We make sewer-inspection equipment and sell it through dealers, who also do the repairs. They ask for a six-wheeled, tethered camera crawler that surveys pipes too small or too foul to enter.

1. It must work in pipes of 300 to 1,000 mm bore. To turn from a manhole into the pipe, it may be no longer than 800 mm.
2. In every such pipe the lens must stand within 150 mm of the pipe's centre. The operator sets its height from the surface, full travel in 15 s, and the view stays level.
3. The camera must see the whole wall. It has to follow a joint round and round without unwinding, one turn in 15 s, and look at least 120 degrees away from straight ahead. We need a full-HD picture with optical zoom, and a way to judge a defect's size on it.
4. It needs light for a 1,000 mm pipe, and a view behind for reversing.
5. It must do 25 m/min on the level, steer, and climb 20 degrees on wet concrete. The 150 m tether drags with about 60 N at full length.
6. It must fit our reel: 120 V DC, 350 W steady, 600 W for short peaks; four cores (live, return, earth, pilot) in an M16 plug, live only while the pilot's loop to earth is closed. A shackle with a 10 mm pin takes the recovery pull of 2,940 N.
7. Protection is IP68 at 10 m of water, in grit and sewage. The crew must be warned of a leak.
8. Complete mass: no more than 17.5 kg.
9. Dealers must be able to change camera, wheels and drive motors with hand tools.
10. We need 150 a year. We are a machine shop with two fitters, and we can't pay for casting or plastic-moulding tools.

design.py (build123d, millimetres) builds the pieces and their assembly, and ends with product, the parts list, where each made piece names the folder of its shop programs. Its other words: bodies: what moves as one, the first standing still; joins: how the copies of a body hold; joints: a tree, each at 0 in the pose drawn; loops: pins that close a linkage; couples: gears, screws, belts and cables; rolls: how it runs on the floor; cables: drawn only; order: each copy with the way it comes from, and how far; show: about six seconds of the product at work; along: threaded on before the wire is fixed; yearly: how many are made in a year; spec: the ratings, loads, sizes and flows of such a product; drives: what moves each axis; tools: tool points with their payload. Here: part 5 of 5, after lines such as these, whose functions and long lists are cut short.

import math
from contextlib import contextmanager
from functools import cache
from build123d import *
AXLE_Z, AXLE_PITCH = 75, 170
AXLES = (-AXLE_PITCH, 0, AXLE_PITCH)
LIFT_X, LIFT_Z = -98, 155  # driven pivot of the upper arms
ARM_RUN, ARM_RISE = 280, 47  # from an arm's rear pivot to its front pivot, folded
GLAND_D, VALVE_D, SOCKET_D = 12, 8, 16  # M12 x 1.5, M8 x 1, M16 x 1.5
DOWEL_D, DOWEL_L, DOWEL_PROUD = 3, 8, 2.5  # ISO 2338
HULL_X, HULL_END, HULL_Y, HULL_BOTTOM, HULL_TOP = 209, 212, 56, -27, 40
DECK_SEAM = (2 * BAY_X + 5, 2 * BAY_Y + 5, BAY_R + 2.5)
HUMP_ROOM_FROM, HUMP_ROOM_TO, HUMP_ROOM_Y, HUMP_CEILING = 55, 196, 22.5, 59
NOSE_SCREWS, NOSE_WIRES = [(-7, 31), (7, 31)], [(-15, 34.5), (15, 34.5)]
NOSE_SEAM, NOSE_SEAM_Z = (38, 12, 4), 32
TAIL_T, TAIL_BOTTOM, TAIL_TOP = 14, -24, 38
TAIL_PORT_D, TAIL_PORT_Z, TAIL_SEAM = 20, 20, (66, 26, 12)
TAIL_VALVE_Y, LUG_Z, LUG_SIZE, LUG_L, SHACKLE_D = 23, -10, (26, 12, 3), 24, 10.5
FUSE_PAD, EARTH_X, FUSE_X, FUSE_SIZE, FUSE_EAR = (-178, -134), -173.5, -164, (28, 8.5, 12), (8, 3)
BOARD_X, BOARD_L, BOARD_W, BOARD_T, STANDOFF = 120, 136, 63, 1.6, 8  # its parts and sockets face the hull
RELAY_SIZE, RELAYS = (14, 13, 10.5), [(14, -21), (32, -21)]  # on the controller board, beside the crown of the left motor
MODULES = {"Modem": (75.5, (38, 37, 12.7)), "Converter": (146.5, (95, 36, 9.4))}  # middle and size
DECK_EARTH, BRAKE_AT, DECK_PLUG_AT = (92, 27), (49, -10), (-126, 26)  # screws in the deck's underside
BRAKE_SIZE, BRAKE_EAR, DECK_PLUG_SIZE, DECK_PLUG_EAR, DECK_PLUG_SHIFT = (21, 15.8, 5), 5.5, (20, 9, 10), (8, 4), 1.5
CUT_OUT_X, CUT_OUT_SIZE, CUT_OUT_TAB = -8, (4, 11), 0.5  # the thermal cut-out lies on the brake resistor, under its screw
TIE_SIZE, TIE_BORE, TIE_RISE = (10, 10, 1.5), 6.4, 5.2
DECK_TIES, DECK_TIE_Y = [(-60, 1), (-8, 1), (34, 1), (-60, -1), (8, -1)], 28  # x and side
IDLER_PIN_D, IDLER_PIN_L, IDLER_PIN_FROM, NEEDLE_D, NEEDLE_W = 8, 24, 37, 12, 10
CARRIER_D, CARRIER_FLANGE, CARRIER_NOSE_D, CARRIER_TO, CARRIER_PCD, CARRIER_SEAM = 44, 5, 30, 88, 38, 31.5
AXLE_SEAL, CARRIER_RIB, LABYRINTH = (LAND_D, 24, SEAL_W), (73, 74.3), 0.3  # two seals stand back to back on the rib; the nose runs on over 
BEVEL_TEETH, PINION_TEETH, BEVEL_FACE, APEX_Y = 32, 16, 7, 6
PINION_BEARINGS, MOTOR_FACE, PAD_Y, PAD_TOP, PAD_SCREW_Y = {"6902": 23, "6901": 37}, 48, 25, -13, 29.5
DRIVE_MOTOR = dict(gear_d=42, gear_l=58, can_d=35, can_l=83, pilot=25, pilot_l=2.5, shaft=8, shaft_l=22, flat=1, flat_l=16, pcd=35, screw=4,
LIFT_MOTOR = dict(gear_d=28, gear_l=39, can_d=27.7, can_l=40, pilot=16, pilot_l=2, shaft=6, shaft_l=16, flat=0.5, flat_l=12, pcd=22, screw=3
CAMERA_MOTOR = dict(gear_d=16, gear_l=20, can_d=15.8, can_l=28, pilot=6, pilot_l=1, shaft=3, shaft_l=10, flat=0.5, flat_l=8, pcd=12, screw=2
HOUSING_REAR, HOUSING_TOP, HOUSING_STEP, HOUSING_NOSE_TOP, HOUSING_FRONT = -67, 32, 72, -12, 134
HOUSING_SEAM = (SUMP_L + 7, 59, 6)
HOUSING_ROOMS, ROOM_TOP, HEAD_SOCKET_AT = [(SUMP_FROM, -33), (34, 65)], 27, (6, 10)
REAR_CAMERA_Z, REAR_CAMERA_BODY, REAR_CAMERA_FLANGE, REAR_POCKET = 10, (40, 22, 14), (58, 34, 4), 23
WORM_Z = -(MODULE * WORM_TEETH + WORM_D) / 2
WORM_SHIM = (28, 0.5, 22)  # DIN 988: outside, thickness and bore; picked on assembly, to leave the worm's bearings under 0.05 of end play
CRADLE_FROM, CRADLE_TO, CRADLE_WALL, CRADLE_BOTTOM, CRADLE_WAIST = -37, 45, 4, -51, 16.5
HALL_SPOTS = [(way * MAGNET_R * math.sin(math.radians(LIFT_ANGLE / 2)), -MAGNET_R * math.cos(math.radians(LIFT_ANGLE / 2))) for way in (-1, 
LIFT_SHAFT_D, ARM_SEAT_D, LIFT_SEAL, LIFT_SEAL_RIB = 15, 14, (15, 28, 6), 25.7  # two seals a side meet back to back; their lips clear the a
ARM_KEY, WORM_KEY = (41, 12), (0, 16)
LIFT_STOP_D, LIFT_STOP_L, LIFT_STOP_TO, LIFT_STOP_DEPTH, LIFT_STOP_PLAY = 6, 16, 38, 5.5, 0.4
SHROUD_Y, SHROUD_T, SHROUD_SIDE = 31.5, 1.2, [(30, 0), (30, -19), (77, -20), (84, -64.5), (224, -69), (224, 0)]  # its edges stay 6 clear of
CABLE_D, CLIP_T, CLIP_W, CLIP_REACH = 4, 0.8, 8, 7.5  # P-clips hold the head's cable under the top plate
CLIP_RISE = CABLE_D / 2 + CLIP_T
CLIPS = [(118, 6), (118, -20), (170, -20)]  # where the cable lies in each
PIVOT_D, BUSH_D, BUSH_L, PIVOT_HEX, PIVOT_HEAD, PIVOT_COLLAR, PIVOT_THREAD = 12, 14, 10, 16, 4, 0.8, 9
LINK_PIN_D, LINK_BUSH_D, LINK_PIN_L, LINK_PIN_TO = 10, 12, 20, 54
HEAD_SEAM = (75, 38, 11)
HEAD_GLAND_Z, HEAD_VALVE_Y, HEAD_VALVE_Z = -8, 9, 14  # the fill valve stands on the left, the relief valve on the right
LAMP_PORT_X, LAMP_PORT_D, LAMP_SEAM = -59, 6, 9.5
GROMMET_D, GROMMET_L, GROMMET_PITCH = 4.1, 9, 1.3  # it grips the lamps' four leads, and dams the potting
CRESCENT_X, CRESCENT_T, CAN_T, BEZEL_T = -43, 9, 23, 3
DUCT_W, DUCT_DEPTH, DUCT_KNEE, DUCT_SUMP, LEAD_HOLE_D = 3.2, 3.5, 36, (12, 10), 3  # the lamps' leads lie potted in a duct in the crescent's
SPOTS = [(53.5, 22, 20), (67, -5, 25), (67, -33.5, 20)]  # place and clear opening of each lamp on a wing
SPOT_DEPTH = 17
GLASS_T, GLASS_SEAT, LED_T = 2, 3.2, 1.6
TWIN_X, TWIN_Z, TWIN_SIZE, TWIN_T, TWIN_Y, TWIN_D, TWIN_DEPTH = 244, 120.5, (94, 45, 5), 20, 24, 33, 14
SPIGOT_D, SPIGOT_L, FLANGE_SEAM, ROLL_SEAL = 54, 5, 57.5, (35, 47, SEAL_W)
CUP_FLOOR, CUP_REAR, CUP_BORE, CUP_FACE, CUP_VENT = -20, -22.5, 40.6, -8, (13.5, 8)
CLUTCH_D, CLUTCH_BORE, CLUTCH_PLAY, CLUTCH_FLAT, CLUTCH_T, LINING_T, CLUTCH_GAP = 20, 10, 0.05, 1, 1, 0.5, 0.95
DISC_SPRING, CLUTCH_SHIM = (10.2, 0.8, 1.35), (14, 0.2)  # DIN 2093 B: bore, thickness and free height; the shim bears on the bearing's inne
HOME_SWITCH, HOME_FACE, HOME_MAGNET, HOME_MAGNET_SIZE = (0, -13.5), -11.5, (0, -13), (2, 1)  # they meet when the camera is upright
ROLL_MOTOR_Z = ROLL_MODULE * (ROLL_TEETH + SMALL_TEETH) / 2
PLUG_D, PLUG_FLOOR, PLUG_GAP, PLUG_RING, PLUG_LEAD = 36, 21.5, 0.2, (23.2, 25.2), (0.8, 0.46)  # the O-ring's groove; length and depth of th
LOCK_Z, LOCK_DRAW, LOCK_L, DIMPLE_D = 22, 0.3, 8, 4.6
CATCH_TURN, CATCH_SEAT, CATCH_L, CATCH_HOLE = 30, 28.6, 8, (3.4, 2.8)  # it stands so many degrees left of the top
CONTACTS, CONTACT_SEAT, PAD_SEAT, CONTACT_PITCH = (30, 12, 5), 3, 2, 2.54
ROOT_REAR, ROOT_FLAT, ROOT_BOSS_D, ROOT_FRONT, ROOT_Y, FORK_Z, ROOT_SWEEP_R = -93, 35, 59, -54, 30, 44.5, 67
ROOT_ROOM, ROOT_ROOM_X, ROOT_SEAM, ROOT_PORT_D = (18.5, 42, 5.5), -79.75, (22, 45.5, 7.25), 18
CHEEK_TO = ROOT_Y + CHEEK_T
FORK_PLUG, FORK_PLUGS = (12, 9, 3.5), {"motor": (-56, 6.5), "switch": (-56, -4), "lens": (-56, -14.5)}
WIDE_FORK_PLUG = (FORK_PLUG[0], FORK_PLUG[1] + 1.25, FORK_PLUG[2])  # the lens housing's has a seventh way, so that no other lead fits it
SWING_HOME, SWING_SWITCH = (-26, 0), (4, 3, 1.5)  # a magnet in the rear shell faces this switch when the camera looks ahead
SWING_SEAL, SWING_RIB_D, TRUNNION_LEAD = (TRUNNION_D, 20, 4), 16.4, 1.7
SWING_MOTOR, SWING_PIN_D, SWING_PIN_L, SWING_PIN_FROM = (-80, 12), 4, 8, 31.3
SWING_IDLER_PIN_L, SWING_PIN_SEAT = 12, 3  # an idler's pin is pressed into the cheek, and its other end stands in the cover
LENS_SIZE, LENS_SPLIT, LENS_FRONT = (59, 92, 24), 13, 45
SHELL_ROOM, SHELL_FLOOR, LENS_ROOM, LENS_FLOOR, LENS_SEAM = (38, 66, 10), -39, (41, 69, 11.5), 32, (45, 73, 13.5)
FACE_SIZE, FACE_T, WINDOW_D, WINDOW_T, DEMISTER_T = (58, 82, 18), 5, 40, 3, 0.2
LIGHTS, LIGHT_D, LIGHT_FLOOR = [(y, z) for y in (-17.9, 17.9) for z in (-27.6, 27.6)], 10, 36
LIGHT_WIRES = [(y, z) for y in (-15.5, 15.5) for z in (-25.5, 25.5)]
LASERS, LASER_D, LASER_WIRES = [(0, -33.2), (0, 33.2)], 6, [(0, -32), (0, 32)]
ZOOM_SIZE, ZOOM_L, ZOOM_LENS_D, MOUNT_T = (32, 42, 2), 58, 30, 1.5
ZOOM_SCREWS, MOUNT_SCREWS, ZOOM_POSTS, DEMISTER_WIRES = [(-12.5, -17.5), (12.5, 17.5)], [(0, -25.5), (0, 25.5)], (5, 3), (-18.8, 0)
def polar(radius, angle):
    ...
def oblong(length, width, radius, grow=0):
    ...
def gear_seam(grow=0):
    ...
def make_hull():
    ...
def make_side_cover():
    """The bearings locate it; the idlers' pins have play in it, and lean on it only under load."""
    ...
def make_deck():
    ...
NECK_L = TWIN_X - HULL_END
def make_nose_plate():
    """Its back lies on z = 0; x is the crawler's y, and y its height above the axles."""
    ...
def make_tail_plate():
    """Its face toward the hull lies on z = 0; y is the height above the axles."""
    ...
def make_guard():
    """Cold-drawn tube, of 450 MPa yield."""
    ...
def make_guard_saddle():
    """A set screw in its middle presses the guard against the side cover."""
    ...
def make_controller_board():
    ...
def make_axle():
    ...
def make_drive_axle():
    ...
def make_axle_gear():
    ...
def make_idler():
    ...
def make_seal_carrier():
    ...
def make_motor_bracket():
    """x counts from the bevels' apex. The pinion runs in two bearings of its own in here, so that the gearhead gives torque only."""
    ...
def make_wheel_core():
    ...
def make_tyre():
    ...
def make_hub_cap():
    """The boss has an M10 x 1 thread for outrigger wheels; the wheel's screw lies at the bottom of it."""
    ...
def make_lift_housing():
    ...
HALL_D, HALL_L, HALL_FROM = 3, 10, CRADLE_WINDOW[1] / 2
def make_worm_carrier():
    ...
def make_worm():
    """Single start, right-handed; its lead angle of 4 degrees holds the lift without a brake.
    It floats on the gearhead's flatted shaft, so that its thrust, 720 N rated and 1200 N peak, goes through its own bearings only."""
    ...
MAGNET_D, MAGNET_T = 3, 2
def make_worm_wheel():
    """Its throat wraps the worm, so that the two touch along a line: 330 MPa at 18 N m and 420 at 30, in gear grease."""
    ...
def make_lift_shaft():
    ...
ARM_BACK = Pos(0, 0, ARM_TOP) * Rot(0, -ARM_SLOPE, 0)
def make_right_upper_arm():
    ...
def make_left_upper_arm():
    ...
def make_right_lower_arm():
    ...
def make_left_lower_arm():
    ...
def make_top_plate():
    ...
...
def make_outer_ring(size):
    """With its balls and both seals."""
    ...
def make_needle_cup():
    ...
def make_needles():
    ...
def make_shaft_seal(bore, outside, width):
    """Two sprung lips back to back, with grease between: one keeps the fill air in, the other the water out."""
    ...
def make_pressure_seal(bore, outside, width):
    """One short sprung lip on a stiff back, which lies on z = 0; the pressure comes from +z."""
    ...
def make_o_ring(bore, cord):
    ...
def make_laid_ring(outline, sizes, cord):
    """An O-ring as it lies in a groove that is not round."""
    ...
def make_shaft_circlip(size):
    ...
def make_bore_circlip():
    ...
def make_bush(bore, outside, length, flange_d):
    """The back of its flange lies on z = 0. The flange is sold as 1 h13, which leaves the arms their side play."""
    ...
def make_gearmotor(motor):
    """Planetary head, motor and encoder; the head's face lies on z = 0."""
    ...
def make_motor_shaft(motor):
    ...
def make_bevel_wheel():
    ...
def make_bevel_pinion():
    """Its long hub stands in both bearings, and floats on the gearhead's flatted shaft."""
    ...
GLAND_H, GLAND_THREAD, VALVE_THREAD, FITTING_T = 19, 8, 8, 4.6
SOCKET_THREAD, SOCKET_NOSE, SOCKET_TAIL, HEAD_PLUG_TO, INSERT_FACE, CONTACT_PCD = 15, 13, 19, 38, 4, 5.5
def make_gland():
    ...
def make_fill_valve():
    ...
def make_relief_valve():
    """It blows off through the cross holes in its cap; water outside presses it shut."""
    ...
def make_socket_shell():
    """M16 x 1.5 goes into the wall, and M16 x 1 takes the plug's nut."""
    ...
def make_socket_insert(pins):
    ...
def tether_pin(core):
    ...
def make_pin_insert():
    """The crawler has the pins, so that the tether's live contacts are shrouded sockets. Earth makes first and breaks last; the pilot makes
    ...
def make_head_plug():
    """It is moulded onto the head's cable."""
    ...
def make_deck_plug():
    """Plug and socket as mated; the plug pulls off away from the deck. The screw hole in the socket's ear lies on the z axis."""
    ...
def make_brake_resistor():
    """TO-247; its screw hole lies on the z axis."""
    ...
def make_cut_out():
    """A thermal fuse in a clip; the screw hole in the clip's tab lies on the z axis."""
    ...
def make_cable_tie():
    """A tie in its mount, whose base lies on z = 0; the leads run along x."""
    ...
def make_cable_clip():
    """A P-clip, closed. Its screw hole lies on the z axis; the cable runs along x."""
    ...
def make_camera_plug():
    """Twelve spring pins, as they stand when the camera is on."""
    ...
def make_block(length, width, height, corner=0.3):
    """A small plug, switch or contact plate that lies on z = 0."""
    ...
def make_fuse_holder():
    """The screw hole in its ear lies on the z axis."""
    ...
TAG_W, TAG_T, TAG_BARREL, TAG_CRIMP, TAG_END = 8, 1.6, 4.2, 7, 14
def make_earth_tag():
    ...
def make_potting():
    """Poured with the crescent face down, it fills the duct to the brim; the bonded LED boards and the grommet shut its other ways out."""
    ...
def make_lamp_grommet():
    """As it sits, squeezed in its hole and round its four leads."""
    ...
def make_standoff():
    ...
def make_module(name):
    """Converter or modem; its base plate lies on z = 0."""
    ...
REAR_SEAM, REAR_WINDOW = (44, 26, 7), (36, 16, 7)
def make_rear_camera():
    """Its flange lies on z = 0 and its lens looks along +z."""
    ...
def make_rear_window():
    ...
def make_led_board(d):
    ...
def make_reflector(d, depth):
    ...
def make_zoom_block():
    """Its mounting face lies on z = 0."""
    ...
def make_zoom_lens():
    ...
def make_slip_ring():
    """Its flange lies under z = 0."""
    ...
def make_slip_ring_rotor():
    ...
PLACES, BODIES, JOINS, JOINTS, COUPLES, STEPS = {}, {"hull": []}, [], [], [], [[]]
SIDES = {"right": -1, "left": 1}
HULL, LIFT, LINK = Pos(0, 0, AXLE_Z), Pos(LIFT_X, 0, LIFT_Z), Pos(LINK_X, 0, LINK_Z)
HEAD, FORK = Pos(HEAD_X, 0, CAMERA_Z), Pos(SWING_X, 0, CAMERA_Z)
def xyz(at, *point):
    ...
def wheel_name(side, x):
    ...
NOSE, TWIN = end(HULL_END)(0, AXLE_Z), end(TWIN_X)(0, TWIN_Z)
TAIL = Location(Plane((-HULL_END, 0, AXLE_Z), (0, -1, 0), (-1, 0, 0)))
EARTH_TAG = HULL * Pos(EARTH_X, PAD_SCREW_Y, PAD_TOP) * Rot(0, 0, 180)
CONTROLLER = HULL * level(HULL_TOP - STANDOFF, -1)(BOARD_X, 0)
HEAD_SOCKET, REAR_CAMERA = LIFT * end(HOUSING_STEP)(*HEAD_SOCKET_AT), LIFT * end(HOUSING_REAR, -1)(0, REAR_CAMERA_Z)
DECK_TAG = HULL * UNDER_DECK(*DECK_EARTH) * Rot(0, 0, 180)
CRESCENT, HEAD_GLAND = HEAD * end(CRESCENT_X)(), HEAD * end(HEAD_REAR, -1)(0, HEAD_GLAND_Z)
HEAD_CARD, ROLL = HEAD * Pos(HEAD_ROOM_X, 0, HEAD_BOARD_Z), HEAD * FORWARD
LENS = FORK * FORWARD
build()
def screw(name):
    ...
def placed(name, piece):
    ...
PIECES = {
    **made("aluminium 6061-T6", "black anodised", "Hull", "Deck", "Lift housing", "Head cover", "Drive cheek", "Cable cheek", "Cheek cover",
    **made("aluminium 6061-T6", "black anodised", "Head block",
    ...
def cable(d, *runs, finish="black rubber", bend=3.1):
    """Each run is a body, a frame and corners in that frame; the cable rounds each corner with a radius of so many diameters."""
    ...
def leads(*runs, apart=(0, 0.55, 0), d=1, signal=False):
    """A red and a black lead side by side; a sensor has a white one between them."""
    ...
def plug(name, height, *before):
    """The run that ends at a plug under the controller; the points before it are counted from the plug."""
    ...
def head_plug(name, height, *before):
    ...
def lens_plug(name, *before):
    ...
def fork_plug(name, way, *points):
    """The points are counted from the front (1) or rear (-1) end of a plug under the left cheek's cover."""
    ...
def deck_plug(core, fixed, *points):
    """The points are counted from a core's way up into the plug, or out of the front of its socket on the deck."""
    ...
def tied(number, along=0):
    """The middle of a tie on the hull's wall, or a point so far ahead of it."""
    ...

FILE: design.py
def service_loop(core, d, finish, *points):
    """A core from these points through the rear tie on the left wall, round a loop that can't reach the bevels, and up into the deck plug."""
    across, up = BUNDLE[core]
    _, y, z = tied(0)
    loop = [(x, y + across, z + up) for x in (tied(0, -9)[0], LOOP_TO + up)] + [(LOOP_TO + up, y + across - 2, LOOP_FLOOR - up), (LOOP_FROM - up, 20 + across, LOOP_FLOOR - up), (LOOP_FROM - up, 20 + across, 12)]
    return cable(d, ("hull", HULL, *points, *loop), deck_plug(core, False, (0, 0, -7), (0, 0, 0)), finish=finish)


def under_deck(core, d, finish, *runs):
    """A core from the deck plug forward through the ties on the deck, and on along these runs."""
    return cable(d, deck_plug(core, True, (0, 0, 0), (DECK_TIES[2][0] + 9 - DECK_PLUG_AT[0] - DECK_PLUG_EAR[0] / 2 - DECK_PLUG_SIZE[0], 0, 0)), *runs, finish=finish)


def tether(core, run=11):
    """The first two points of a core, behind its pin."""
    y, z = tether_pin(core)
    return [(TETHER_END + x, -y, TAIL_PORT_Z + z) for x in (0, run)]


def tag(at, *before):
    return "hull", at * Pos(TAG_END, 0, TAG_BARREL / 2), *before, (TAG_CRIMP - TAG_END, 0, 0)


def wing_cables(side):
    """Along the duct from the lowest lamp of a wing to the next, and from the top one through the head block to its board."""
    floor, apart, half = DUCT_DEPTH - 1 - CAN_T, (0, 0.5 * side, 0), GROMMET_PITCH / 2
    duct = lambda spot: (side * spot[0], spot[1], floor)
    lamp = lambda spot: (side * spot[0], spot[1], -SPOT_DEPTH)
    links = [leads(("head", CRESCENT, lamp(a), duct(a), duct(b), lamp(b)), apart=apart) for a, b in zip(DUCT[2:], DUCT[3:])]
    feed = leads(("head", CRESCENT, lamp(DUCT[2]), duct(DUCT[2]), duct(DUCT[1]), (side * 5, DUCT_Z, floor)),
                 ("head", HEAD * Pos(LAMP_PORT_X, 0), (0, side * half, DUCT_Z + 0.8), (0, side * half, 24), (0, side * 13.5, 24), (0, side * 13.5, 4), (-20, side * 13.5, 4), (-20, side * 13.5, -14)),
                 head_plug("left lamps" if side > 0 else "right lamps", 4, (0, 0, 9)), apart=(half, 0, 0))
    return sum(links, feed)


def motor_cables(name, *corners):
    """Two leads and the encoder's cable, into one plug from below."""
    last = (0, 0, corners[-1][2] + AXLE_Z - xyz(CONTROLLER, 0, 0, BOARD_T + 4)[2])
    run = ("hull", HULL, *corners), plug(name, 4, last)
    return [*leads(*run, apart=(1.5, 1.5, -1.5), d=1.8), cable(2.2, *run)]


def lens_leads(y, z):
    """From a light or laser, over or under the zoom block, to the lens board."""
    way = math.copysign(1, z)
    return leads(("lens housing", LENS, (y, z, LIGHT_FLOOR), (y, z, LENS_FLOOR - 6), (0.6 * y, way * 27.5, LENS_FLOOR - 13)),
                 lens_plug("upper" if z > 0 else "lower", (0, 0.15 * y, way * 5.5)), d=0.8, apart=(0, 0.45, 0))


BUNDLE = {"live": (1.25, 0.7), "return": (-1.25, 0.7), "earth": (0, -1.4)}  # how the three cores lie in a tie
LOOP_FROM, LOOP_TO, LOOP_FLOOR = -112, -62, -18
TETHER_END = -HULL_END - TAIL_T + SOCKET_TAIL
FUSE_ENDS = [(FUSE_X + FUSE_EAR[0] / 2 + x, PAD_SCREW_Y, PAD_TOP + FUSE_SIZE[2]) for x in (3, FUSE_SIZE[0] - 3)]
CONVERTER_IN, CONVERTER_OUT = (MODULES["Converter"][0] + way * (MODULES["Converter"][1][0] / 2 - 9) for way in (-1, 1))
MODEM_X, CONVERTER_FACE, MODEM_FACE = MODULES["Modem"][0], *(HUMP_CEILING - MODULES[name][1][2] for name in ("Converter", "Modem"))
MOTOR_TAIL, ENCODER_R = MOTOR_FACE + DRIVE_MOTOR["gear_l"] + DRIVE_MOTOR["can_l"] - 7, 0.45 * DRIVE_MOTOR["can_d"]
BRAKE_LEADS = BRAKE_AT[0] + BRAKE_EAR - BRAKE_SIZE[0]
CUT_OUT = HULL * Pos(BRAKE_AT[0] + CUT_OUT_X, BRAKE_AT[1], HULL_TOP - BRAKE_SIZE[2] - (CUT_OUT_SIZE[0] + CUT_OUT_TAB) / 2)
CLIPPED = [(x, y, -SHROUD_T - CLIP_RISE) for x, y in CLIPS]
CAMERA_MOTOR_L, PADS_BACK, LEAD_Y = CAMERA_MOTOR["gear_l"] + CAMERA_MOTOR["can_l"], ROOT_PLUG + PAD_SEAT, CHEEK_TO + FORK_PLUG[2] - 1
SPIRAL = [(x, 36 + k / 4, z) for k in range(12) for x, z in [polar(18.5 - 0.4 * k, 45 * k - 110)]]  # it takes up the swing
CABLES = [
    # 120 V and earth; each has the slack to let the deck be lifted 130 mm for unplugging, as have the leads of wheel motors and nose lamps
    cable(2.4, ("hull", HULL, *tether("live"), (-180, 24, 14), (FUSE_ENDS[0][0], PAD_SCREW_Y, 14), FUSE_ENDS[0]), finish="red rubber"),
    service_loop("live", 2.4, "red rubber", FUSE_ENDS[1], (*FUSE_ENDS[1][:2], tied(0)[2] + BUNDLE["live"][1])),
    service_loop("return", 2.4, "black rubber", *tether("return"), (-178, 20, 22), (-150, 24, 10)),
    service_loop("earth", 2, "green-yellow plastic", *tether("earth", 10), (-186, 19, 8), (-150, 22, 5)),
    cable(2, ("hull", HULL, *tether("earth", 10), (-197, 4, -10.9)), tag(EARTH_TAG, (9, 0, 0)), finish="green-yellow plastic"),
    cable(1.2, ("hull", HULL, *tether("pilot", 9), (-198, 0, -10.9)), tag(EARTH_TAG, (9, 0, 0)), finish="white plastic"),
    *[under_deck(core, 2.4, finish, ("hull", HULL, (56, y + 5, 35.5), (CONVERTER_IN, y, 37), (CONVERTER_IN, y, CONVERTER_FACE)))
      for core, y, finish in (("live", 11, "red rubber"), ("return", 7, "black rubber"))],
    *[under_deck(core, 1.4, finish, ("hull", HULL, (54, y + 8, 36), (MODEM_X, y, 38), (MODEM_X, y, MODEM_FACE))) for core, y, finish in (("live", 3.5, "red plastic"), ("return", 1, "black plastic"))],
    under_deck("earth", 2, "green-yellow plastic", ("hull", HULL, (54, 20, 37.9), (62, 20, 37.9)), tag(DECK_TAG, (7, 0, 0))),
    # on the deck
    *leads(("hull", HULL, (CONVERTER_OUT - 8, -8, CONVERTER_FACE), (CONVERTER_OUT - 8, -8, 38.5), (197, -22, 38.5), (197, -24, -8)), plug("supply", 4, (0, 0, -34.4)), apart=(0, 1.8, 0), d=3.3),
    cable(2.4, ("hull", HULL, (MODEM_X, -4, MODEM_FACE), (MODEM_X, -4, 35), (42, 1, 34)), plug("modem", 2, (-10, 0, 0))),
    cable(1.8, ("hull", HULL, (BRAKE_LEADS, BRAKE_AT[1] - 1.5, HULL_TOP - 2.5), (26, BRAKE_AT[1] - 1.5, HULL_TOP - 2.5)), plug("brake", 4, (-26, 2, 0), (-8, 2, 0), (0, 2, 0))[:-1], finish="black plastic"),
    cable(1.8, ("hull", HULL, (BRAKE_LEADS, BRAKE_AT[1] + 1.5, HULL_TOP - 2.5), (27.5, BRAKE_AT[1] + 1.5, HULL_TOP - 2.5), (28, 3, 30)), ("hull", CUT_OUT, (0, 14, 0), (0, CUT_OUT_SIZE[1] / 2, 0)), finish="red plastic"),
    cable(1.8, ("hull", CUT_OUT, (0, -CUT_OUT_SIZE[1] / 2, 0), (0, -12.5, 0), (-15, -10.5, 4.5), (-15, -7.5, -9.5)), plug("brake", 4, (0, -2, 0))[:-1], finish="red plastic"),
    cable(2.2, ("hull", LIFT, (CRADLE_TO + 75, 0, WORM_Z - 0.45 * LIFT_MOTOR["can_d"])), ("hull", HULL, (LIFT_X + CRADLE_TO + 75, 0, 25.5)), plug("lift", 2, (-8, 0, 0))),
    *[lead for x, z in HALL_SPOTS for lead in leads(("hull", LIFT, (x, HALL_FROM + HALL_L, z), (x, 21.2, z), (x, 21.2, CRADLE_BOTTOM - 7)), ("hull", HULL, (10, 14, 25.5), (38, 3, 26)), plug("lift", 2, (-6, 3, 0), (-3, 3, 0)),
                                                    apart=(0.6, 0, 0.6), d=0.8, signal=True)],
    cable(3, ("hull", LIFT, (HOUSING_REAR + REAR_CAMERA_BODY[2], 0, REAR_CAMERA_Z), (-43, 0, REAR_CAMERA_Z), (-43, -18, -20), (-46, -18, -50)),
          ("hull", HULL, (-132, -27, 27), *[(x, -DECK_TIE_Y - 1.55, HULL_TOP - TIE_RISE) for x in (-90, 24)], (52, -24, 6)), plug("rear camera", 8, (0, 0, -16))),
    cable(3, ("hull", HEAD_SOCKET, (0, 0, -SOCKET_TAIL), (0, 0, -SOCKET_TAIL - 11)), ("hull", LIFT, (44, -18.5, 4), (58, -18.5, -16), (62, -19, -45.2)),
          ("hull", HULL, *[(x, 1.55 - DECK_TIE_Y, HULL_TOP - TIE_RISE) for x in (-12, 20)], (50, -20.5, 0)), plug("head", 8, (0, 0, -22))),
    # from the hull to the deck
    *motor_cables("right motor", (-MOTOR_TAIL, -APEX_Y, ENCODER_R), (-MOTOR_TAIL, -APEX_Y, 26), (-160, -29, 23), tied(1, 12), tied(2, -60), tied(2, 48), (168, -29, -14)),
    *motor_cables("left motor", (MOTOR_TAIL, APEX_Y - ENCODER_R, 0), (MOTOR_TAIL, -17.5, 0), (MOTOR_TAIL, -17.5, -18), (72, -21, -18), (72, -21, -3)),
    *[lead for name, (y, z) in zip(("right lamp", "left lamp"), NOSE_WIRES)
      for lead in leads(("hull", NOSE, (y, z, NECK_L + TWIN_T - TWIN_DEPTH)), ("hull", HULL, (197, y, z), (195, 2 * y, 26), (195, 2 * y, -20), (194, 0.3 * y, -20)), plug(name, 2.5, (6, 0, 0)))],
    # along the lift: a loop in the middle of the shroud, which unrolls as the arms rise, three clips under the top plate, and a short bight to the gland
    cable(CABLE_D, ("hull", HEAD_SOCKET, (0, 0, HEAD_PLUG_TO), (0, 0, HEAD_PLUG_TO + 12)), ("upper arms", LIFT, (186, HEAD_SOCKET_AT[0], HEAD_SOCKET_AT[1])),
          ("upper arms", LIFT * ARM_BACK, (187, *CLIPPED[0][1:]), CLIPPED[0], (97, *CLIPPED[0][1:]), (97, *CLIPPED[1][1:]), CLIPPED[1], CLIPPED[2], (188, *CLIPPED[2][1:])),
          ("upper arms", LIFT, (208, -8, 24)), ("head", HEAD_GLAND, (0, 0, GLAND_H + 14), (0, 0, -GLAND_THREAD)), bend=3.2),
    # in the head block, each with the slack to be plugged in with the cover 40 mm below it
    cable(3, ("head", HEAD_GLAND, (0, 0, -GLAND_THREAD), (0, 0, -GLAND_THREAD - 6)), ("head", HEAD, (-64, 13, -10), (-42, 13, -10), (-42, -13, -10)), head_plug("cable", 8, (0, 0, 10))),
    *leads(("head", HEAD, (HOME_FACE - HALL_L, *HOME_SWITCH), (-30, *HOME_SWITCH), (-32, 13, -4), (-62, 13, -4), (-62, 13, -16)), head_plug("roll motor", 4, (3, 0, 7)),
           apart=(0, 0.6, 0.6), d=0.8, signal=True),
    cable(2, ("head", HEAD, (CUP_REAR - CAMERA_MOTOR_L, 0, ROLL_MOTOR_Z), (-78, 0, ROLL_MOTOR_Z), (-78, 7, 0)), head_plug("roll motor", 4, (-1, -2, 22))),
    cable(2.5, ("head", HEAD, (CUP_REAR - 18, 0, 0), (-72, 0, 1), (-72, -11, -14)), head_plug("slip ring", 4, (0, 0, 9.5))),
    *wing_cables(1), *wing_cables(-1),
    # spindle and fork
    cable(2.5, ("fork", ROLL, (0, 0, CUP_REAR + 13), (0, 0, PLUG_FLOOR - CONTACT_SEAT))),
    *[cable(d, ("fork", FORK, (PADS_BACK, y, z), (x, y, z), (x, 18, z), (x, LEAD_Y, rise)), fork_plug(name, -1, (-4, 0, 0), (0, 0, 0)))
      for name, d, x, y, z, rise in (("motor", 1.8, -80, 3, 1.5, 5), ("switch", 1.4, -80, 0, -2, -3), ("lens", 2, -80, -3, -4.5, -11))],
    cable(1.8, ("fork", FORK, (SWING_MOTOR[0], CAMERA_MOTOR_L - ROOT_Y, SWING_MOTOR[1]), (SWING_MOTOR[0], LEAD_Y, SWING_MOTOR[1]), (-66, LEAD_Y, 18.5), (-42, LEAD_Y, 18.5)),
          fork_plug("motor", 1, (8, 0, 0), (0, 0, 0))),
    *leads(("fork", FORK, (SWING_HOME[0], CHEEK_TO, SWING_HOME[1]), (SWING_HOME[0], CHEEK_TO + 3, SWING_HOME[1])), fork_plug("switch", 1, (6, 0, 0), (0, 0, 0)), apart=(0, 0, 0.85), d=0.8, signal=True),
    cable(2, fork_plug("lens", 1, (0, 0, 0), (10, 0, 0)), ("fork", FORK, *SPIRAL, (11, 39.3, 12), (0, 39.3, 11.5)),
          ("lens housing", FORK, (0, 39.5, -1.2), (0.6, 17.5, -1.2), (-12, 17.5, -24), (-22, 10, -29.5)), lens_plug("fork", (0, 0, -8.5))),
    # lens housing
    cable(1.5, ("lens housing", LENS, (-10, ZOOM_SIZE[1] / 2, -18), (-10, 27, -18)), lens_plug("zoom", (0, 0, 5))),
    *[lead for y, z in LIGHT_WIRES + LASER_WIRES for lead in lens_leads(y, z)],

    *leads(("lens housing", LENS, (*DEMISTER_WIRES, LENS_FRONT - WINDOW_T - DEMISTER_T), (*DEMISTER_WIRES, LENS_FLOOR - 6), (-17.5, -6, 16), (-17, -25, -10)), lens_plug("lower", (0, -4, -4)), apart=(0, 0, 0.45), d=0.8),
]

if __name__ == "__main__":
    assembly = Compound(children=[
        *placed("Hull", make_hull()),  # Hull
        *placed("Deck", make_deck()),  # Deck
        *placed("Lift housing", make_lift_housing()),  # Lift housing
        *placed("Head block", make_head_block()),  # Head block
        *placed("Head cover", make_head_cover()),  # Head cover
        *placed("Drive cheek", make_drive_cheek()),  # Drive cheek
        *placed("Cable cheek", make_cable_cheek()),  # Cable cheek
        *placed("Cheek cover", make_cheek_cover()),  # Cheek cover
        *placed("Rear shell", make_rear_shell()),  # Rear shell
        *placed("Side cover", make_side_cover()),  # Side cover
        *placed("Nose plate", make_nose_plate()),  # Nose plate
        *placed("Tail plate", make_tail_plate()),  # Tail plate
        *placed("Motor bracket", make_motor_bracket()),  # Motor bracket
        *placed("Guard saddle", make_guard_saddle()),  # Guard saddle
        *placed("Twin lamp", make_twin_lamp()),  # Twin lamp
        *placed("Twin bezel", make_twin_bezel()),  # Twin bezel
        *placed("Worm carrier", make_worm_carrier()),  # Worm carrier
        *placed("Right upper arm", make_right_upper_arm()),  # Right upper arm
        *placed("Left upper arm", make_left_upper_arm()),  # Left upper arm
        *placed("Right lower arm", make_right_lower_arm()),  # Right lower arm
        *placed("Left lower arm", make_left_lower_arm()),  # Left lower arm
        *placed("Right bracket", make_right_bracket()),  # Right bracket
        *placed("Left bracket", make_left_bracket()),  # Left bracket
        *placed("Crescent", make_crescent()),  # Crescent
        *placed("Right bezel", make_right_bezel()),  # Right bezel
        *placed("Left bezel", make_left_bezel()),  # Left bezel
        *placed("Collar", make_collar()),  # Collar
        *placed("Motor cup", make_motor_cup()),  # Motor cup
        *placed("Fork root", make_fork_root()),  # Fork root
        *placed("Lens housing", make_lens_housing()),  # Lens housing
        *placed("Face plate", make_face_plate()),  # Face plate
        *placed("Wheel core", make_wheel_core()),  # Wheel core
        *placed("Axle", make_axle()),  # Axle
        *placed("Drive axle", make_drive_axle()),  # Drive axle
        *placed("Seal carrier", make_seal_carrier()),  # Seal carrier
        *placed("Hub cap", make_hub_cap()),  # Hub cap
        *placed("Lift shaft", make_lift_shaft()),  # Lift shaft
        *placed("Pivot bolt", make_pivot_bolt()),  # Pivot bolt
        *placed("Spindle", make_spindle()),  # Spindle
        *placed("Drive trunnion", make_drive_trunnion()),  # Drive trunnion
        *placed("Cable trunnion", make_cable_trunnion()),  # Cable trunnion
        *placed("Guard", make_guard()),  # Guard
        *placed("Axle gear", make_axle_gear()),  # Axle gear
        *placed("Idler", make_idler()),  # Idler
        *placed("Worm", make_worm()),  # Worm
        *placed("Worm wheel", make_worm_wheel()),  # Worm wheel
        *placed("Roll gear", make_roll_gear()),  # Roll gear
        *placed("Roll pinion", make_roll_pinion()),  # Roll pinion
        *placed("Swing gear", make_swing_gear()),  # Swing gear
        *placed("Swing idler", make_swing_idler()),  # Swing idler
        *placed("Swing pinion", make_swing_pinion()),  # Swing pinion
        *placed("Tyre", make_tyre()),  # Tyre
        *placed("Top plate", make_top_plate()),  # Top plate
        *placed("Cable shroud", make_cable_shroud()),  # Cable shroud
        *placed("Zoom mount", make_zoom_mount()),  # Zoom mount
        *placed("Controller board", make_controller_board()),  # Controller board
        *placed("Head board", make_head_board()),  # Head board
        *placed("Lens board", make_lens_board()),  # Lens board
        *placed("Clutch plate", make_clutch_plate()),  # Clutch plate
        *placed("Drive motor", make_gearmotor(DRIVE_MOTOR)),  # Drive motor
        *placed("Drive motor shaft", make_motor_shaft(DRIVE_MOTOR)),  # Drive motor shaft
        *placed("Lift motor", make_gearmotor(LIFT_MOTOR)),  # Lift motor
        *placed("Lift motor shaft", make_motor_shaft(LIFT_MOTOR)),  # Lift motor shaft
        *placed("Camera motor", make_gearmotor(CAMERA_MOTOR)),  # Camera motor
        *placed("Camera motor shaft", make_motor_shaft(CAMERA_MOTOR)),  # Camera motor shaft
        *placed("Bevel wheel", make_bevel_wheel()),  # Bevel wheel
        *placed("Bevel pinion", make_bevel_pinion()),  # Bevel pinion
        *placed("Bearing 6001 outer ring", make_outer_ring("6001")),  # Bearing 6001 outer ring
        *placed("Bearing 6001 inner ring", make_inner_ring("6001")),  # Bearing 6001 inner ring
        *placed("Bearing 6901 outer ring", make_outer_ring("6901")),  # Bearing 6901 outer ring
        *placed("Bearing 6901 inner ring", make_inner_ring("6901")),  # Bearing 6901 inner ring
        *placed("Bearing 6902 outer ring", make_outer_ring("6902")),  # Bearing 6902 outer ring
        *placed("Bearing 6902 inner ring", make_inner_ring("6902")),  # Bearing 6902 inner ring
        *placed("Bearing 6701 outer ring", make_outer_ring("6701")),  # Bearing 6701 outer ring
        *placed("Bearing 6701 inner ring", make_inner_ring("6701")),  # Bearing 6701 inner ring
        *placed("Bearing 6806 outer ring", make_outer_ring("6806")),  # Bearing 6806 outer ring
        *placed("Bearing 6806 inner ring", make_inner_ring("6806")),  # Bearing 6806 inner ring
        *placed("Needle cup", make_needle_cup()),  # Needle cup
        *placed("Needles", make_needles()),  # Needles
        *placed("Bush", make_bush(PIVOT_D, BUSH_D, BUSH_L, 20)),  # Bush
        *placed("Link bush", make_bush(LINK_PIN_D, LINK_BUSH_D, BUSH_L, 18)),  # Link bush
        *placed("Cable bush", make_bush(*CABLE_BUSH)),  # Cable bush
        *placed("Thrust washer", make_round(34, 0.9, LIFT_SHAFT_D + 0.2)),  # Thrust washer
        *placed("Idler pin", make_round(IDLER_PIN_D, IDLER_PIN_L, lead=0.6)),  # Idler pin
        *placed("Link pin", make_round(LINK_PIN_D, LINK_PIN_L, lead=0.6)),  # Link pin
        *placed("Lift stop pin", make_round(LIFT_STOP_D, LIFT_STOP_L, lead=0.4)),  # Lift stop pin
        *placed("Swing pin", make_round(SWING_PIN_D, SWING_PIN_L, lead=0.3)),  # Swing pin
        *placed("Swing idler pin", make_round(SWING_PIN_D, SWING_IDLER_PIN_L, lead=0.3)),  # Swing idler pin
        *placed("Dowel", make_round(DOWEL_D, DOWEL_L, lead=0.3)),  # Dowel
        *placed("Foot dowel", make_pull_dowel()),  # Foot dowel
        *placed("Clutch spring", make_disc_spring()),  # Clutch spring
        *placed("Worm shim", make_round(WORM_SHIM[0] - 0.1, *WORM_SHIM[1:])),  # Worm shim
        *placed("Clutch shim", make_round(*CLUTCH_SHIM, CLUTCH_BORE + 0.1)),  # Clutch shim
        *placed("Clutch lining", make_round(CLUTCH_D, LINING_T, CLUTCH_BORE + 0.1)),  # Clutch lining
        *placed("Clutch nut", make_clutch_nut()),  # Clutch nut
        *placed("Catch screw", make_cap_screw(3, CATCH_L)),  # Catch screw
        *placed("Camera lock screw", make_cone_screw(4, LOCK_L)),  # Camera lock screw
        *placed("Key 4x10", make_key(4, 10)),  # Key 4x10
        *placed("Key 4x16", make_key(4, 16)),  # Key 4x16
        *placed("Key 5x12", make_key(5, 12)),  # Key 5x12
        *placed("Key 5x16", make_key(5, 16)),  # Key 5x16
        *placed("Circlip 12", make_shaft_circlip(12)),  # Circlip 12
        *placed("Circlip 30", make_shaft_circlip(30)),  # Circlip 30
        *placed("Bore circlip", make_bore_circlip()),  # Bore circlip
        *placed("Axle seal", make_pressure_seal(*AXLE_SEAL)),  # Axle seal
        *placed("Lift seal", make_pressure_seal(*LIFT_SEAL)),  # Lift seal
        *placed("Roll seal", make_shaft_seal(*ROLL_SEAL)),  # Roll seal
        *placed("Carrier ring", make_o_ring(CARRIER_SEAM - 1.5, 1.5)),  # Carrier ring
        *placed("Spindle ring", make_o_ring(PLUG_D - 0.5, 1.5)),  # Spindle ring
        *placed("Flange ring", make_o_ring(FLANGE_SEAM - 1, 1)),  # Flange ring
        *placed("Swing seal", make_shaft_seal(*SWING_SEAL)),  # Swing seal
        *placed("Lens window ring", make_o_ring(WINDOW_D + 0.5, 1.5)),  # Lens window ring
        *placed("Deck ring", make_laid_ring(oblong, DECK_SEAM, 2)),  # Deck ring
        *placed("Gear room ring", make_laid_ring(gear_seam, (), 1.5)),  # Gear room ring
        *placed("Nose ring", make_laid_ring(oblong, NOSE_SEAM, 1)),  # Nose ring
        *placed("Tail ring", make_laid_ring(oblong, TAIL_SEAM, 1.5)),  # Tail ring
        *placed("Housing ring", make_laid_ring(oblong, HOUSING_SEAM, 1.5)),  # Housing ring
        *placed("Rear camera ring", make_laid_ring(oblong, REAR_SEAM, 1)),  # Rear camera ring
        *placed("Head ring", make_laid_ring(oblong, HEAD_SEAM, 1.5)),  # Head ring
        *placed("Root ring", make_laid_ring(oblong, ROOT_SEAM, 1)),  # Root ring
        *placed("Cheek ring", make_laid_ring(cheek_seam, (), 1)),  # Cheek ring
        *placed("Lens housing ring", make_laid_ring(oblong, LENS_SEAM, 1)),  # Lens housing ring
        *placed("LED board 10", make_led_board(LIGHT_D)),  # LED board 10
        *placed("Reflector 10", make_reflector(LIGHT_D, LENS_FRONT - LIGHT_FLOOR)),  # Reflector 10
        *placed("Window ring 10", make_o_ring(LIGHT_D, 1.5)),  # Window ring 10
        *placed("Window 10", make_round(LIGHT_D + 3.3, GLASS_T)),  # Window 10
        *placed("LED board 20", make_led_board(SPOTS[0][2])),  # LED board 20
        *placed("Reflector 20", make_reflector(SPOTS[0][2], SPOT_DEPTH)),  # Reflector 20
        *placed("Window ring 20", make_o_ring(SPOTS[0][2], 1.5)),  # Window ring 20
        *placed("Window 20", make_round(SPOTS[0][2] + 3.3, GLASS_T)),  # Window 20
        *placed("LED board 25", make_led_board(SPOTS[1][2])),  # LED board 25
        *placed("Reflector 25", make_reflector(SPOTS[1][2], SPOT_DEPTH)),  # Reflector 25
        *placed("Window ring 25", make_o_ring(SPOTS[1][2], 1.5)),  # Window ring 25
        *placed("Window 25", make_round(SPOTS[1][2] + 3.3, GLASS_T)),  # Window 25
        *placed("LED board 33", make_led_board(TWIN_D)),  # LED board 33
        *placed("Reflector 33", make_reflector(TWIN_D, TWIN_DEPTH)),  # Reflector 33
        *placed("Window ring 33", make_o_ring(TWIN_D, 1.5)),  # Window ring 33
        *placed("Window 33", make_round(TWIN_D + 3.3, GLASS_T)),  # Window 33
        *placed("Lens window", make_round(WINDOW_D + 3.8, WINDOW_T)),  # Lens window
        *placed("Demister", make_round(WINDOW_D, DEMISTER_T, ZOOM_LENS_D + 4)),  # Demister
        *placed("Laser", make_round(LASER_D, LENS_FRONT - LIGHT_FLOOR - 0.2)),  # Laser
        *placed("Zoom block", make_zoom_block()),  # Zoom block
        *placed("Zoom lens", make_zoom_lens()),  # Zoom lens
        *placed("Rear camera", make_rear_camera()),  # Rear camera
        *placed("Rear window", make_rear_window()),  # Rear window
        *placed("Slip ring", make_slip_ring()),  # Slip ring
        *placed("Slip ring rotor", make_slip_ring_rotor()),  # Slip ring rotor
        *placed("Hall switch", make_round(HALL_D, HALL_L)),  # Hall switch
        *placed("Magnet", make_round(MAGNET_D, MAGNET_T)),  # Magnet
        *placed("Converter", make_module("Converter")),  # Converter
        *placed("Modem", make_module("Modem")),  # Modem
        *placed("Tether socket", make_socket_shell()),  # Tether socket
        *placed("Socket insert", make_pin_insert()),  # Socket insert
        *placed("Head socket", make_socket_shell()),  # Head socket
        *placed("Head socket insert", make_socket_insert(8)),  # Head socket insert
        *placed("Head plug", make_head_plug()),  # Head plug
        *placed("Deck plug", make_deck_plug()),  # Deck plug
        *placed("Brake resistor", make_brake_resistor()),  # Brake resistor
        *placed("Brake cut-out", make_cut_out()),  # Brake cut-out
        *placed("Drive relay", make_block(*RELAY_SIZE)),  # Drive relay
        *placed("Cable tie", make_cable_tie()),  # Cable tie
        *placed("Cable clip", make_cable_clip()),  # Cable clip
        *placed("Camera plug", make_camera_plug()),  # Camera plug
        *placed("Camera socket", make_block(*CONTACTS[:2], PAD_SEAT, CONTACTS[2])),  # Camera socket
        *placed("Fork plug", make_block(*FORK_PLUG)),  # Fork plug
        *placed("Wide fork plug", make_block(*WIDE_FORK_PLUG)),  # Wide fork plug
        *placed("Swing home switch", make_block(*SWING_SWITCH)),  # Swing home switch
        *placed("Cable gland", make_gland()),  # Cable gland
        *placed("Gland seal", make_round(8.9, GLAND_H - 6, CABLE_D + 0.1)),  # Gland seal
        *placed("Fill valve", make_fill_valve()),  # Fill valve
        *placed("Relief valve", make_relief_valve()),  # Relief valve
        *placed("Fuse holder", make_fuse_holder()),  # Fuse holder
        *placed("Earth tag", make_earth_tag()),  # Earth tag
        *placed("Earth washer", make_round(9, 0.5, 4.3)),  # Earth washer
        *placed("Potting", make_potting()),  # Potting
        *placed("Lamp grommet", make_lamp_grommet()),  # Lamp grommet
        *placed("Home magnet", make_round(*HOME_MAGNET_SIZE)),  # Home magnet
        *placed("Lamp port ring", make_o_ring(LAMP_SEAM - 1.5, 1.5)),  # Lamp port ring
        *placed("Sealing ring 8", make_o_ring(VALVE_D, 1.5)),  # Sealing ring 8
        *placed("Sealing ring 12", make_o_ring(GLAND_D, 1.5)),  # Sealing ring 12
        *placed("Sealing ring 16", make_o_ring(SOCKET_D, 1.5)),  # Sealing ring 16
        *placed("Standoff", make_standoff()),  # Standoff
        *placed("Shroud nut", make_nut()),  # Shroud nut
        *placed("Cover screw", screw("Cover screw")),  # Cover screw
        *placed("Saddle screw", screw("Saddle screw")),  # Saddle screw
        *placed("Carrier screw", screw("Carrier screw")),  # Carrier screw
        *placed("Nose screw", screw("Nose screw")),  # Nose screw
        *placed("Tail screw", screw("Tail screw")),  # Tail screw
        *placed("Motor screw", screw("Motor screw")),  # Motor screw
        *placed("Bracket screw", screw("Bracket screw")),  # Bracket screw
        *placed("Bevel set screw", screw("Bevel set screw")),  # Bevel set screw
        *placed("Guard set screw", screw("Guard set screw")),  # Guard set screw
        *placed("Cap screw", screw("Cap screw")),  # Cap screw
        *placed("Small cap screw", screw("Small cap screw")),  # Small cap screw
        *placed("Wheel screw", screw("Wheel screw")),  # Wheel screw
        *placed("Deck screw", screw("Deck screw")),  # Deck screw
        *placed("Housing screw", screw("Housing screw")),  # Housing screw
        *placed("Module screw", screw("Module screw")),  # Module screw
        *placed("Board screw", screw("Board screw")),  # Board screw
        *placed("Lift motor screw", screw("Lift motor screw")),  # Lift motor screw
        *placed("Worm carrier screw", screw("Worm carrier screw")),  # Worm carrier screw
        *placed("Rear camera screw", screw("Rear camera screw")),  # Rear camera screw
        *placed("Pivot bracket screw", screw("Pivot bracket screw")),  # Pivot bracket screw
        *placed("Clamp screw", screw("Clamp screw")),  # Clamp screw
        *placed("Plate screw", screw("Plate screw")),  # Plate screw
        *placed("Head cover screw", screw("Head cover screw")),  # Head cover screw
        *placed("Head board screw", screw("Head board screw")),  # Head board screw
        *placed("Crescent screw", screw("Crescent screw")),  # Crescent screw
        *placed("Bezel screw", screw("Bezel screw")),  # Bezel screw
        *placed("Flange screw", screw("Flange screw")),  # Flange screw
        *placed("Cup screw", screw("Cup screw")),  # Cup screw
        *placed("Roll motor screw", screw("Roll motor screw")),  # Roll motor screw
        *placed("Slip ring screw", screw("Slip ring screw")),  # Slip ring screw
        *placed("Swing motor screw", screw("Swing motor screw")),  # Swing motor screw
        *placed("Cheek rear screw", screw("Cheek rear screw")),  # Cheek rear screw
        *placed("Cheek edge screw", screw("Cheek edge screw")),  # Cheek edge screw
        *placed("Cheek front screw", screw("Cheek front screw")),  # Cheek front screw
        *placed("Shell screw", screw("Shell screw")),  # Shell screw
        *placed("Face screw", screw("Face screw")),  # Face screw
        *placed("Zoom screw", screw("Zoom screw")),  # Zoom screw
        *placed("Mount screw", screw("Mount screw")),  # Mount screw
        *placed("Fuse holder screw", screw("Fuse holder screw")),  # Fuse holder screw
        *placed("Earth screw", screw("Earth screw")),  # Earth screw
        *placed("Ear screw", screw("Ear screw")),  # Ear screw
        *placed("Through screw", screw("Through screw")),  # Through screw
        *placed("Deck plug screw", screw("Deck plug screw")),  # Deck plug screw
    ])

product = {
    "name": "Six-wheeled pipe inspection crawler",
    "yearly": 150,
    "pieces": PIECES,
    "bodies": BODIES,
    "joins": JOINS,
    "joints": JOINTS,
    "couples": COUPLES,
    "loops": [{"between": [f"{side} lower arm", "head"], "at": xyz(LINK, ARM_RUN, outward * ARM_KEY[0], ARM_RISE), "axis": [0, 1, 0]} for side, outward in SIDES.items()],
    "drives": [
        *[{"joint": f"{side} wheels", "by": [f"Drive motor-{k}", f"Drive motor shaft-{k}"], "rated": 9, "peak": 18, "speed": 408} for k, side in enumerate(SIDES, 1)],
        {"joint": "lift", "by": ["Lift motor-1", "Lift motor shaft-1"], "rated": 18, "peak": 30, "speed": 3.4},
        {"joint": "camera roll", "by": ["Camera motor-1", "Camera motor shaft-1"], "rated": 0.7, "peak": 1.1, "speed": 30},
        {"joint": "swing", "by": ["Camera motor-2", "Camera motor shaft-2"], "rated": 0.5, "peak": 0.9, "speed": 30},
    ],
    "tools": [{"on": "Lens window-1", "at": xyz(LENS, 0, 0, LENS_FRONT), "payload_kg": 0}],
    "rolls": {"along": [1, 0, 0], "wheels": [[wheel_name(side, x), f"Tyre-{k}"] for k, (side, x) in enumerate([(side, x) for side in SIDES for x in AXLES], 1)]},
    "cables": CABLES,
    "order": STEPS[0],
    "show": [
        {"light": True, "seconds": 0.3},
        {"move": {"roll": 300}, "seconds": 1.3},
        {"move": {"lift": 40}, "seconds": 1.2},
        {"move": {"swing": 90}, "seconds": 0.8},
        {"move": {"camera roll": 360}, "seconds": 1.6, "steady": True},
        {"move": {"swing": 0, "lift": 0, "roll": 0}, "seconds": 1.3},
    ],
    "spec": {"grams": 17500, "volts": 120, "watts": 350, "ip": 68,
             "loads": [{"on": "Tail plate-1", "newtons": 2940, "way": [-1, 0, 0], "at": xyz(TAIL, 0, LUG_Z, TAIL_T + (LUG_L + SHACKLE_D) / 2)}],  # the tether is rated at 300 kg
             "flows": [{"of": "air", "bar": 1, "in": start, "out": finish, "bore": bore} for start, finish, bore in (  # the fill air, from each valve to its farthest room
                 (xyz(TAIL, TAIL_VALVE_Y, TAIL_PORT_Z, 3), xyz(LIFT, -42, 15, 15), 3),
                 (xyz(HEAD, -82, HEAD_VALVE_Y, HEAD_VALVE_Z), xyz(HEAD, 9, 0, 5), 1), (xyz(HEAD, 9, 0, 5), xyz(LENS, 0, 28, -20), 1))]},
}
